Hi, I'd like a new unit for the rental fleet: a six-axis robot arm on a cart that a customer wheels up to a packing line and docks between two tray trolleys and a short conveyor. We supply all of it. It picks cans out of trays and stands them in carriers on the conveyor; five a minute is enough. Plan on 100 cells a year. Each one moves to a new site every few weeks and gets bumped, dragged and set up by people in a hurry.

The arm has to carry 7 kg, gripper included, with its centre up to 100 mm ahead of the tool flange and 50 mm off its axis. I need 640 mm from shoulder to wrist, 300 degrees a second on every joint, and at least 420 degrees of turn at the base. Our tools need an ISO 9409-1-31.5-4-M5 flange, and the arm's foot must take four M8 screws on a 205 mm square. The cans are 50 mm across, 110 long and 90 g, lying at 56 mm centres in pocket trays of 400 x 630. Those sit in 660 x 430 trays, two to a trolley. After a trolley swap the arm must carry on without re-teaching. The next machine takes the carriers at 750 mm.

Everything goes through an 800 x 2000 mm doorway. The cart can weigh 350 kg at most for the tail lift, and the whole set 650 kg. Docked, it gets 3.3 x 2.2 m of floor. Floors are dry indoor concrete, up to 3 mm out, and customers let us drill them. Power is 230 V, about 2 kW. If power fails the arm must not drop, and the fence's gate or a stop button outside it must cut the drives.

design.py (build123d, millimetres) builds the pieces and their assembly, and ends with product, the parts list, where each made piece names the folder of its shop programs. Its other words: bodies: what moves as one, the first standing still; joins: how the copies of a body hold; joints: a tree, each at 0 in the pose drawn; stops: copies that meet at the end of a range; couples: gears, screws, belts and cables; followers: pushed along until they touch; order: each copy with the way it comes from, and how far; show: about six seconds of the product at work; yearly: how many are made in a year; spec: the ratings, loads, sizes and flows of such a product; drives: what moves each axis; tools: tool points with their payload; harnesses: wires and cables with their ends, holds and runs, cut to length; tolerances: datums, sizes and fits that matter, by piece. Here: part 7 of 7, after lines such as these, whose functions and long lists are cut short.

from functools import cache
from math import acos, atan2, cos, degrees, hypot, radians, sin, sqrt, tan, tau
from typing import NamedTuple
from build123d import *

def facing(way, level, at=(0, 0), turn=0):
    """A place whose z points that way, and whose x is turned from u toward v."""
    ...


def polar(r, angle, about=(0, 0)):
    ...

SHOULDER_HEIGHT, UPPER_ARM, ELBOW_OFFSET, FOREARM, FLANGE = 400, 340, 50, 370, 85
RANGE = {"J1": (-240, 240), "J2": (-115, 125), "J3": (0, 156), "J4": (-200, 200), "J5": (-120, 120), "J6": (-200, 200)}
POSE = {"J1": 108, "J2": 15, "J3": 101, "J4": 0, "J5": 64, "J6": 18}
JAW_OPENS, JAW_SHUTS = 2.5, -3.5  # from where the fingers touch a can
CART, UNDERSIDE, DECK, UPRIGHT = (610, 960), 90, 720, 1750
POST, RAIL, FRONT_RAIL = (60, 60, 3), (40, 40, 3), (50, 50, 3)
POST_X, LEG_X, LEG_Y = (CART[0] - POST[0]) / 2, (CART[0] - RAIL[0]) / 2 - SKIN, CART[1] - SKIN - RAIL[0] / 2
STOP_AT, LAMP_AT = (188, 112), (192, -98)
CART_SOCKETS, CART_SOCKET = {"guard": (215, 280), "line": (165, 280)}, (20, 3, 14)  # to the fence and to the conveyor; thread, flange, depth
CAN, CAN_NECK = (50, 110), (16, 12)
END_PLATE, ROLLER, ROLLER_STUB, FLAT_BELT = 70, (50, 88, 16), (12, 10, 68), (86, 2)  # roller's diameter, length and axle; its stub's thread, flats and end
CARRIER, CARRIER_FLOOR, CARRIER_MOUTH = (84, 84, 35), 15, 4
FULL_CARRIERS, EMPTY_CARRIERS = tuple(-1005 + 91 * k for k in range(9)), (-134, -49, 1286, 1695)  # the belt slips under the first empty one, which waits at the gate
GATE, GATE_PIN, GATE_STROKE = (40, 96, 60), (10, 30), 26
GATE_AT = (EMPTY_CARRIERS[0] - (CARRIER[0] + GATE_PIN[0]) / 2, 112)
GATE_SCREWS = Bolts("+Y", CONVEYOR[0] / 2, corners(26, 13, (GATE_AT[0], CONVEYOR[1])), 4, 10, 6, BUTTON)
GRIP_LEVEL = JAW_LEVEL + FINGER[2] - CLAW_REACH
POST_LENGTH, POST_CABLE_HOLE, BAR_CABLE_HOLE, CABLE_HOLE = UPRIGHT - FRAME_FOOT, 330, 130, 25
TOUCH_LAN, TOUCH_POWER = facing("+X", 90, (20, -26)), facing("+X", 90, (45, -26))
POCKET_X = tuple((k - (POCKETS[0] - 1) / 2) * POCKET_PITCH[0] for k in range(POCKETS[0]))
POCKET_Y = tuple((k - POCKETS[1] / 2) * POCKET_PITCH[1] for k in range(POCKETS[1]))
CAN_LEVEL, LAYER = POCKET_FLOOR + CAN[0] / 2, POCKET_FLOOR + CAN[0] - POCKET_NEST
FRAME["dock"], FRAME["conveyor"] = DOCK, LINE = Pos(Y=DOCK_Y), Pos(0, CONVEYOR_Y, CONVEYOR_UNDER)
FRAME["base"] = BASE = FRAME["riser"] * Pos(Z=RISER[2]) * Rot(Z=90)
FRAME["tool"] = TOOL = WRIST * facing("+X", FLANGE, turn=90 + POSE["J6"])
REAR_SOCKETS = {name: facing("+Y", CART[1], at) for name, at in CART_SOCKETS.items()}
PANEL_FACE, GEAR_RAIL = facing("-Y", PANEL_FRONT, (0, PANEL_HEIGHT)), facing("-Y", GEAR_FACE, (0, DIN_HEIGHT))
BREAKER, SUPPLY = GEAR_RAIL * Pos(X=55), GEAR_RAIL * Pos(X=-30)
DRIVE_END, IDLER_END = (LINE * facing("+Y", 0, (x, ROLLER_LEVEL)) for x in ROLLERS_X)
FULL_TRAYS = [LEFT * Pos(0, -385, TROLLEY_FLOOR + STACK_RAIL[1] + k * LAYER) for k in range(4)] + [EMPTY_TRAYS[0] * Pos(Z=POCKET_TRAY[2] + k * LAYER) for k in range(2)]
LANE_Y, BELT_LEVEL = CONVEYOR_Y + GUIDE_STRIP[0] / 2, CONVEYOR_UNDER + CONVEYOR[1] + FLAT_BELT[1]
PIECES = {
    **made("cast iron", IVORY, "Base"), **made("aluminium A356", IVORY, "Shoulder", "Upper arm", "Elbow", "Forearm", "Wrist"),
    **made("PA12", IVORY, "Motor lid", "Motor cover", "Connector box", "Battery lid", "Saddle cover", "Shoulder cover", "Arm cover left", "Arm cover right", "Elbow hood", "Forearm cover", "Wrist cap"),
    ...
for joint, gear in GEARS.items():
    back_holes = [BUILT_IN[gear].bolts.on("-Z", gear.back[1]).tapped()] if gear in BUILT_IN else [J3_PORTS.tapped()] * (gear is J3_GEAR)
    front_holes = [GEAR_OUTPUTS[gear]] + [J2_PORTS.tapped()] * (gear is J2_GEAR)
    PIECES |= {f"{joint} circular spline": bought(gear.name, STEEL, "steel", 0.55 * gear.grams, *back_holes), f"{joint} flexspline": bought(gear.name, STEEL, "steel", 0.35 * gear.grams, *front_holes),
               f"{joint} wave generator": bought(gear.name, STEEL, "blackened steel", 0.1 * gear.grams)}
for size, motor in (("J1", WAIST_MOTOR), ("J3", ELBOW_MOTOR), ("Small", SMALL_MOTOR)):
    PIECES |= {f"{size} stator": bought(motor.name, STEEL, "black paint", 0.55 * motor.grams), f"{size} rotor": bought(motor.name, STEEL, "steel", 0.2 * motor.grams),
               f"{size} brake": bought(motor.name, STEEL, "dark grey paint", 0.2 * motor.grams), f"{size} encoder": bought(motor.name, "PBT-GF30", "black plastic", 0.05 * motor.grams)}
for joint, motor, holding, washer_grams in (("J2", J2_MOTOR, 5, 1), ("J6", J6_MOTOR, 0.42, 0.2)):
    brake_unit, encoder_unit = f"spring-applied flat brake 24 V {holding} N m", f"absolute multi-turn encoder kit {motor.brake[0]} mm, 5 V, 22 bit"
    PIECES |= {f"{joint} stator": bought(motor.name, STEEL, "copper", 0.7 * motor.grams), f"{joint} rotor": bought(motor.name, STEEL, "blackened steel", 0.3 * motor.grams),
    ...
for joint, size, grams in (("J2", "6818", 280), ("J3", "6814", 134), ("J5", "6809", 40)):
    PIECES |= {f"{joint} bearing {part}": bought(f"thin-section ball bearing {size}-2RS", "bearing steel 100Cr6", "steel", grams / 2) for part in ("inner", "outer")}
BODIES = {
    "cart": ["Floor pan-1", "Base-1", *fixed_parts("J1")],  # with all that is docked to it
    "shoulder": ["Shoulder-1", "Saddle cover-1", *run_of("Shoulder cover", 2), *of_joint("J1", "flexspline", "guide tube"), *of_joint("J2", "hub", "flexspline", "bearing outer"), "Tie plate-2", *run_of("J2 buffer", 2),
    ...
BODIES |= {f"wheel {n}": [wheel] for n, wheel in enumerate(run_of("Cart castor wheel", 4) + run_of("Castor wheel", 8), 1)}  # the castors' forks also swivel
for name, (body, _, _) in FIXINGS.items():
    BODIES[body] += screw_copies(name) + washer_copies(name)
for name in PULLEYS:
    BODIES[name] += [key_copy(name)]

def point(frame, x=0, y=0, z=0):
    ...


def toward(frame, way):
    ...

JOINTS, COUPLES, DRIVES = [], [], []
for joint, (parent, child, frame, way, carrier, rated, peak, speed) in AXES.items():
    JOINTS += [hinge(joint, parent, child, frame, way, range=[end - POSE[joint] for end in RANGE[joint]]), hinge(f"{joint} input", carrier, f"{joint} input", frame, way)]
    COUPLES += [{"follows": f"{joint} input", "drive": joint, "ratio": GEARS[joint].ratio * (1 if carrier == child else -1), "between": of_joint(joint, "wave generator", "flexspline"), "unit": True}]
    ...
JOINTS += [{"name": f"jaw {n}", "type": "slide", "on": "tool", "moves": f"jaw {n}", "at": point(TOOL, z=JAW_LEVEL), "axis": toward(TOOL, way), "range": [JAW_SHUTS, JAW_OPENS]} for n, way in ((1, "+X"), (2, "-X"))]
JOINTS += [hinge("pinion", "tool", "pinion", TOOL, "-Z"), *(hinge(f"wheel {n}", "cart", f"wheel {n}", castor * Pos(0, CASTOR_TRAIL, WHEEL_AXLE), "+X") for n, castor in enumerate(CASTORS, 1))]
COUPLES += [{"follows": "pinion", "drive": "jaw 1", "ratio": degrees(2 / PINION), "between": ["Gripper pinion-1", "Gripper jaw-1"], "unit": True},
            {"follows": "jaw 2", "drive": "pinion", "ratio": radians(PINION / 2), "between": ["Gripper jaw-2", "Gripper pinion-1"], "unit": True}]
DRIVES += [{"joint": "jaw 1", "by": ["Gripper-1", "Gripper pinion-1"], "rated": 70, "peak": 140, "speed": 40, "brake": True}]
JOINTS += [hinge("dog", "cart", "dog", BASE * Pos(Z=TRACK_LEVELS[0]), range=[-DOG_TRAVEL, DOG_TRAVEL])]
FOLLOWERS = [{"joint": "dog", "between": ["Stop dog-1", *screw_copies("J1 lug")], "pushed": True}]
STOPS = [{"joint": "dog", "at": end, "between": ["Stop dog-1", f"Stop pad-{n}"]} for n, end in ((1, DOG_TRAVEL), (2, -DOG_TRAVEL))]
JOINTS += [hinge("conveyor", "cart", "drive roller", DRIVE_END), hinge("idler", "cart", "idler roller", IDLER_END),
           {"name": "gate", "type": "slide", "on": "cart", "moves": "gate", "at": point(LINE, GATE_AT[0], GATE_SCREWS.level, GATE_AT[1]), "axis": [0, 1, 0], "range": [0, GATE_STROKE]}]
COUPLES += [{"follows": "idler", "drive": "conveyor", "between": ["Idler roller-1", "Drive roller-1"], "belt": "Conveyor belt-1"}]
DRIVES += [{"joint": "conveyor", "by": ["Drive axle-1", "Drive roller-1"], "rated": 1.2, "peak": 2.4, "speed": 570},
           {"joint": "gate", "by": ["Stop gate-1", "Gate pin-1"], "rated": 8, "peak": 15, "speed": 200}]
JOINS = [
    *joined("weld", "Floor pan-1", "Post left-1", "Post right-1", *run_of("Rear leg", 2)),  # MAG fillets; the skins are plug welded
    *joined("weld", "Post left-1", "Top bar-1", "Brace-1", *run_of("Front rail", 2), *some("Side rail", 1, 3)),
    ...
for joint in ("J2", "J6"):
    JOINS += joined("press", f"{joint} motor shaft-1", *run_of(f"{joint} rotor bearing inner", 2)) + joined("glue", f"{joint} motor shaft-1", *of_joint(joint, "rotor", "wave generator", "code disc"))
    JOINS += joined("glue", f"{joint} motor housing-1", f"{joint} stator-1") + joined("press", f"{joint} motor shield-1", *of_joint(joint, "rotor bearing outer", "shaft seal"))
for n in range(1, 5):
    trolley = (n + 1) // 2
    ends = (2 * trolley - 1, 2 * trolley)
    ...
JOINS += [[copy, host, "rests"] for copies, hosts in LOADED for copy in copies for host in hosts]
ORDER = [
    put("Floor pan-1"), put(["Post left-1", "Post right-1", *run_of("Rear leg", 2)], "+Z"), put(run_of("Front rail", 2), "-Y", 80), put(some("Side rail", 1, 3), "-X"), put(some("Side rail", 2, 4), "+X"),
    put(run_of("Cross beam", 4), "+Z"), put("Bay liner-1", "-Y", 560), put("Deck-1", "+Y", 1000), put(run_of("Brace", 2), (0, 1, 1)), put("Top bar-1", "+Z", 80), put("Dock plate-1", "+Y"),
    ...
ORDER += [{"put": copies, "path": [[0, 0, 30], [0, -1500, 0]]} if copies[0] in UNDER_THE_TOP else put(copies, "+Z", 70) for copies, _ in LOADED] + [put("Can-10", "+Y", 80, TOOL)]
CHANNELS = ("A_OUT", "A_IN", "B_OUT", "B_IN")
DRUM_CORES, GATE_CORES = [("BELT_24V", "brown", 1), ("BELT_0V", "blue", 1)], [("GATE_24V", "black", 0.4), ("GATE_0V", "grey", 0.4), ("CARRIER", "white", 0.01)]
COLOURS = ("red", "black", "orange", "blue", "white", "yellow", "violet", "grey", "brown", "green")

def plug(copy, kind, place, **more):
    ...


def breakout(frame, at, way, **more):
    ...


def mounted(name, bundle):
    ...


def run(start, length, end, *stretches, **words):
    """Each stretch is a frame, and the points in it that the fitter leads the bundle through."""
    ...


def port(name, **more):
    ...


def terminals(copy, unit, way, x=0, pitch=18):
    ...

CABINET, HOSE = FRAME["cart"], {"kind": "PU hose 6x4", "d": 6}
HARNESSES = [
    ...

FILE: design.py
    {"name": "Panel", "after": "Pilot lamp nut-1",
     "ends": {"touch": plug("Touch panel-1", "pluggable 5.08 2", PANEL_FACE * TOUCH_POWER), "touch_lan": plug("Touch panel-1", "RJ45", PANEL_FACE * TOUCH_LAN),
              "button": plug("Stop button-1", "solder", PANEL_FACE * facing("-Z", -22, STOP_AT), pitch=4), "lamp": plug("Pilot lamp-1", "lead", PANEL_FACE * facing("-Z", -16, LAMP_AT), pitch=3),
              "supply": terminals("Power supply-1", SUPPLY, "+Y", 0, 6), "stop": port("stop"), "lan": port("lan")},
     "holds": {"head": breakout(CABINET, (BAR_CABLE_HOLE, POST[1] / 2, UPRIGHT - POST[0] - 15), "+Z"), "rail": mounted("panel front", 10), "rear": mounted("panel rear", 9)},
     "runs": [run("touch", 305, "head", (CABINET, (0, 40, 1660))), run("touch_lan", 180, "head", (CABINET, (50, 30, 1645))), run("button", 100, "head", (CABINET, (160, 42, 1635))),
              run("lamp", 270, "head", (CABINET, (170, 40, 1540))),
              run("head", 1705, "rail", (CABINET, (170, 30, 1722), (240, 30, 1720), (POST_X, 30, 1660), (POST_X, 25, 380), (POST_X, 60, POST_CABLE_HOLE)), cover="braid"),
              run("rail", 380, "supply", (CABINET, (200, 175, 345), (0, 160, 335)), cover="braid"), run("rail", 465, "rear", cover="braid"),
              run("rear", 400, "stop", (CABINET, (220, 700, 400), (170, 600, 445)), cover="braid"), run("rear", 465, "lan", (CABINET, (200, 730, 400), (125, 600, 445)))],
     "wires": [["+24V_PANEL", "supply.1", "touch.1", "AWG20 red", 0.7], ["0V_PANEL", "supply.3", "touch.2", "AWG20 black", 0.7],
               ["+24V_PANEL", "supply.2", "lamp.1", "AWG22 red", 0.02], ["0V_PANEL", "supply.4", "lamp.2", "AWG22 black", 0.02],
               *(["STOP_" + line, f"stop.{n}", f"button.{n}", "AWG22 " + COLOURS[n + 1], 0.1] for n, line in enumerate(CHANNELS, 1))],
     "cables": [{"kind": "Cat6", "d": 5.5, "from": "lan", "to": "touch_lan"}]},
    {"name": "Guard and line", "after": "Controller-1",
     "ends": {**{name: port(name) for name in REAR_SOCKETS},
              **{f"{name}_socket": plug(f"{name.title()} socket-1", "lead", place * facing("-Z", -CART_SOCKET[2]), pitch=1.8) for name, place in REAR_SOCKETS.items()}},
     "holds": {"rail": mounted("guard", 7)},
     "runs": [run("guard", 280, "rail", cover="braid"), run("line", 295, "rail", cover="braid"), run("rail", 295, "guard_socket", (CABINET, (245, 790, 400)), cover="braid"),
              run("rail", 315, "line_socket", (CABINET, (235, 780, 400)), cover="braid")],
     "wires": [*([f"{switch}_{line}", f"guard.{4 * k + n}", f"guard_socket.{4 * k + n}", "AWG24 " + COLOURS[4 * k + n], 0.1] for k, switch in enumerate(("GUARD", "LINE_STOP")) for n, line in enumerate(CHANNELS, 1)),
               *([net, f"line.{n}", f"line_socket.{n}", "AWG22 " + colour, amps] for n, (net, colour, amps) in enumerate(DRUM_CORES + GATE_CORES, 1))]},
    {"name": "Conveyor", "after": "Dock strap-1",
     "ends": {"cart": plug("Line socket-1", "M12 5", REAR_SOCKETS["line"] * Pos(Z=CART_SOCKET[1])), "drum": plug("Drive axle-1", "lead", DRIVE_END * Pos(Z=ROLLER_STUB[2])),
              "gate": plug("Stop gate-1", "lead", LINE * facing("-Z", GATE_AT[1] - GATE[1] / 2, (GATE_AT[0], GATE_SCREWS.level + GATE[2] / 2)))},
     "holds": {name.replace(" ", ""): mounted(name, 8 if "leg" in name else 5) for name in ("leg 1", "leg 2", "bed 1", "bed 2", "bed 3")},
     "runs": [run("cart", 390, "leg1", (CABINET, (110, 1120, 275), (-20, 1160, 310))), run("leg1", 180, "leg2"), run("leg2", 215, "gate"), run("leg2", 290, "bed1"),
              run("bed1", 320, "bed2"), run("bed2", 320, "bed3"), run("bed3", 175, "drum")],
     "cables": [{"kind": kind, "d": d, "from": "cart", "to": end, "cores": [[net, str(first + k), str(k + 1), colour, amps] for k, (net, colour, amps) in enumerate(cores)]}
                for kind, d, end, first, cores in (("2x0.5 cable", 5, "drum", 1, DRUM_CORES), ("3x0.25 cable", 4.2, "gate", 3, GATE_CORES))]}]


# ---------------------------------------------------------------- the work cycle

def reaching(can, approach, upright):
    """The joint moves that put the can's middle there, with the hand pointing along approach and the can along upright."""
    tool = Plane(Vector(*can), Vector(*upright).cross(Vector(*approach)), approach).location * Pos(Z=-GRIP_LEVEL - FLANGE)
    wrist, lower = (BASE.inverse() * tool).position - Vector(0, 0, SHOULDER_HEIGHT), hypot(FOREARM, ELBOW_OFFSET)
    bend = acos((wrist.length ** 2 - UPPER_ARM ** 2 - lower ** 2) / (2 * UPPER_ARM * lower))
    j1, j3 = degrees(atan2(wrist.Y, wrist.X)), degrees(bend + atan2(ELBOW_OFFSET, FOREARM))
    j2 = degrees(atan2(hypot(wrist.X, wrist.Y), wrist.Z) - atan2(lower * sin(bend), UPPER_ARM + lower * cos(bend)))
    hand = (BASE * Rot(Z=j1) * Rot(Y=j2 + j3 - 90)).inverse() * tool
    x, y, z = toward(hand, "+Z")
    side = 1 if z < 0 else -1
    j4, j5 = degrees(atan2(side * y, -side * z)), side * degrees(acos(x))
    _, y, z = toward((Rot(X=j4) * Rot(Y=j5)).inverse() * hand, "+X")
    return {joint: round(angle - POSE[joint], 2) for joint, angle in zip(RANGE, (j1, j2, j3, j4, j5, degrees(atan2(-y, z))))}


def over_tray(height, seconds):
    return {"move": reaching(point(FULL_TRAYS[-1], POCKET_X[-1], POCKET_Y[3] + CAN[1] / 2, CAN_LEVEL + height), (0, 0, -1), toward(TOOL, "+Y")), "seconds": seconds}


def over_carrier(height, seconds):
    return {"move": reaching((EMPTY_CARRIERS[0], LANE_Y, BELT_LEVEL + CARRIER_FLOOR + CAN[1] / 2 + height), (*polar(1, 125), 0), (0, 0, 1)), "seconds": seconds}


SHOW = [over_tray(30, 0.7), over_tray(0.5, 0.3), {"move": {"jaw 1": JAW_OPENS}, "seconds": 0.3}, {"move": {"jaw 1": 0}, "seconds": 0.3}, over_tray(30, 0.3), over_tray(160, 0.6),
        over_carrier(220, 1.9), over_carrier(30, 0.7), over_carrier(15, 0.2), over_carrier(0.5, 0.3), {"move": {"jaw 1": JAW_OPENS}, "seconds": 0.4}]

product = {
    "name": "Cart type robot cell with a six-axis 7 kg arm",
    "yearly": 100,
    "pieces": PIECES, "bodies": BODIES, "joins": JOINS, "joints": JOINTS, "couples": COUPLES, "followers": FOLLOWERS, "stops": STOPS,
    "drives": DRIVES, "harnesses": HARNESSES, "order": ORDER, "show": SHOW,
    "tolerances": {"together": [["Deck", "Riser"]]},  # their two dowel holes are reamed through both, and they stay a pair
    "tools": [{"on": "Tool flange-1", "at": point(TOOL), "payload_kg": 7}],
    "spec": {"grams": 540000, "volts": 230, "watts": 2000,
             "mates": [["Tool flange-1", "PCD 31.5"], ["Base-1", "holes 205"]]}}
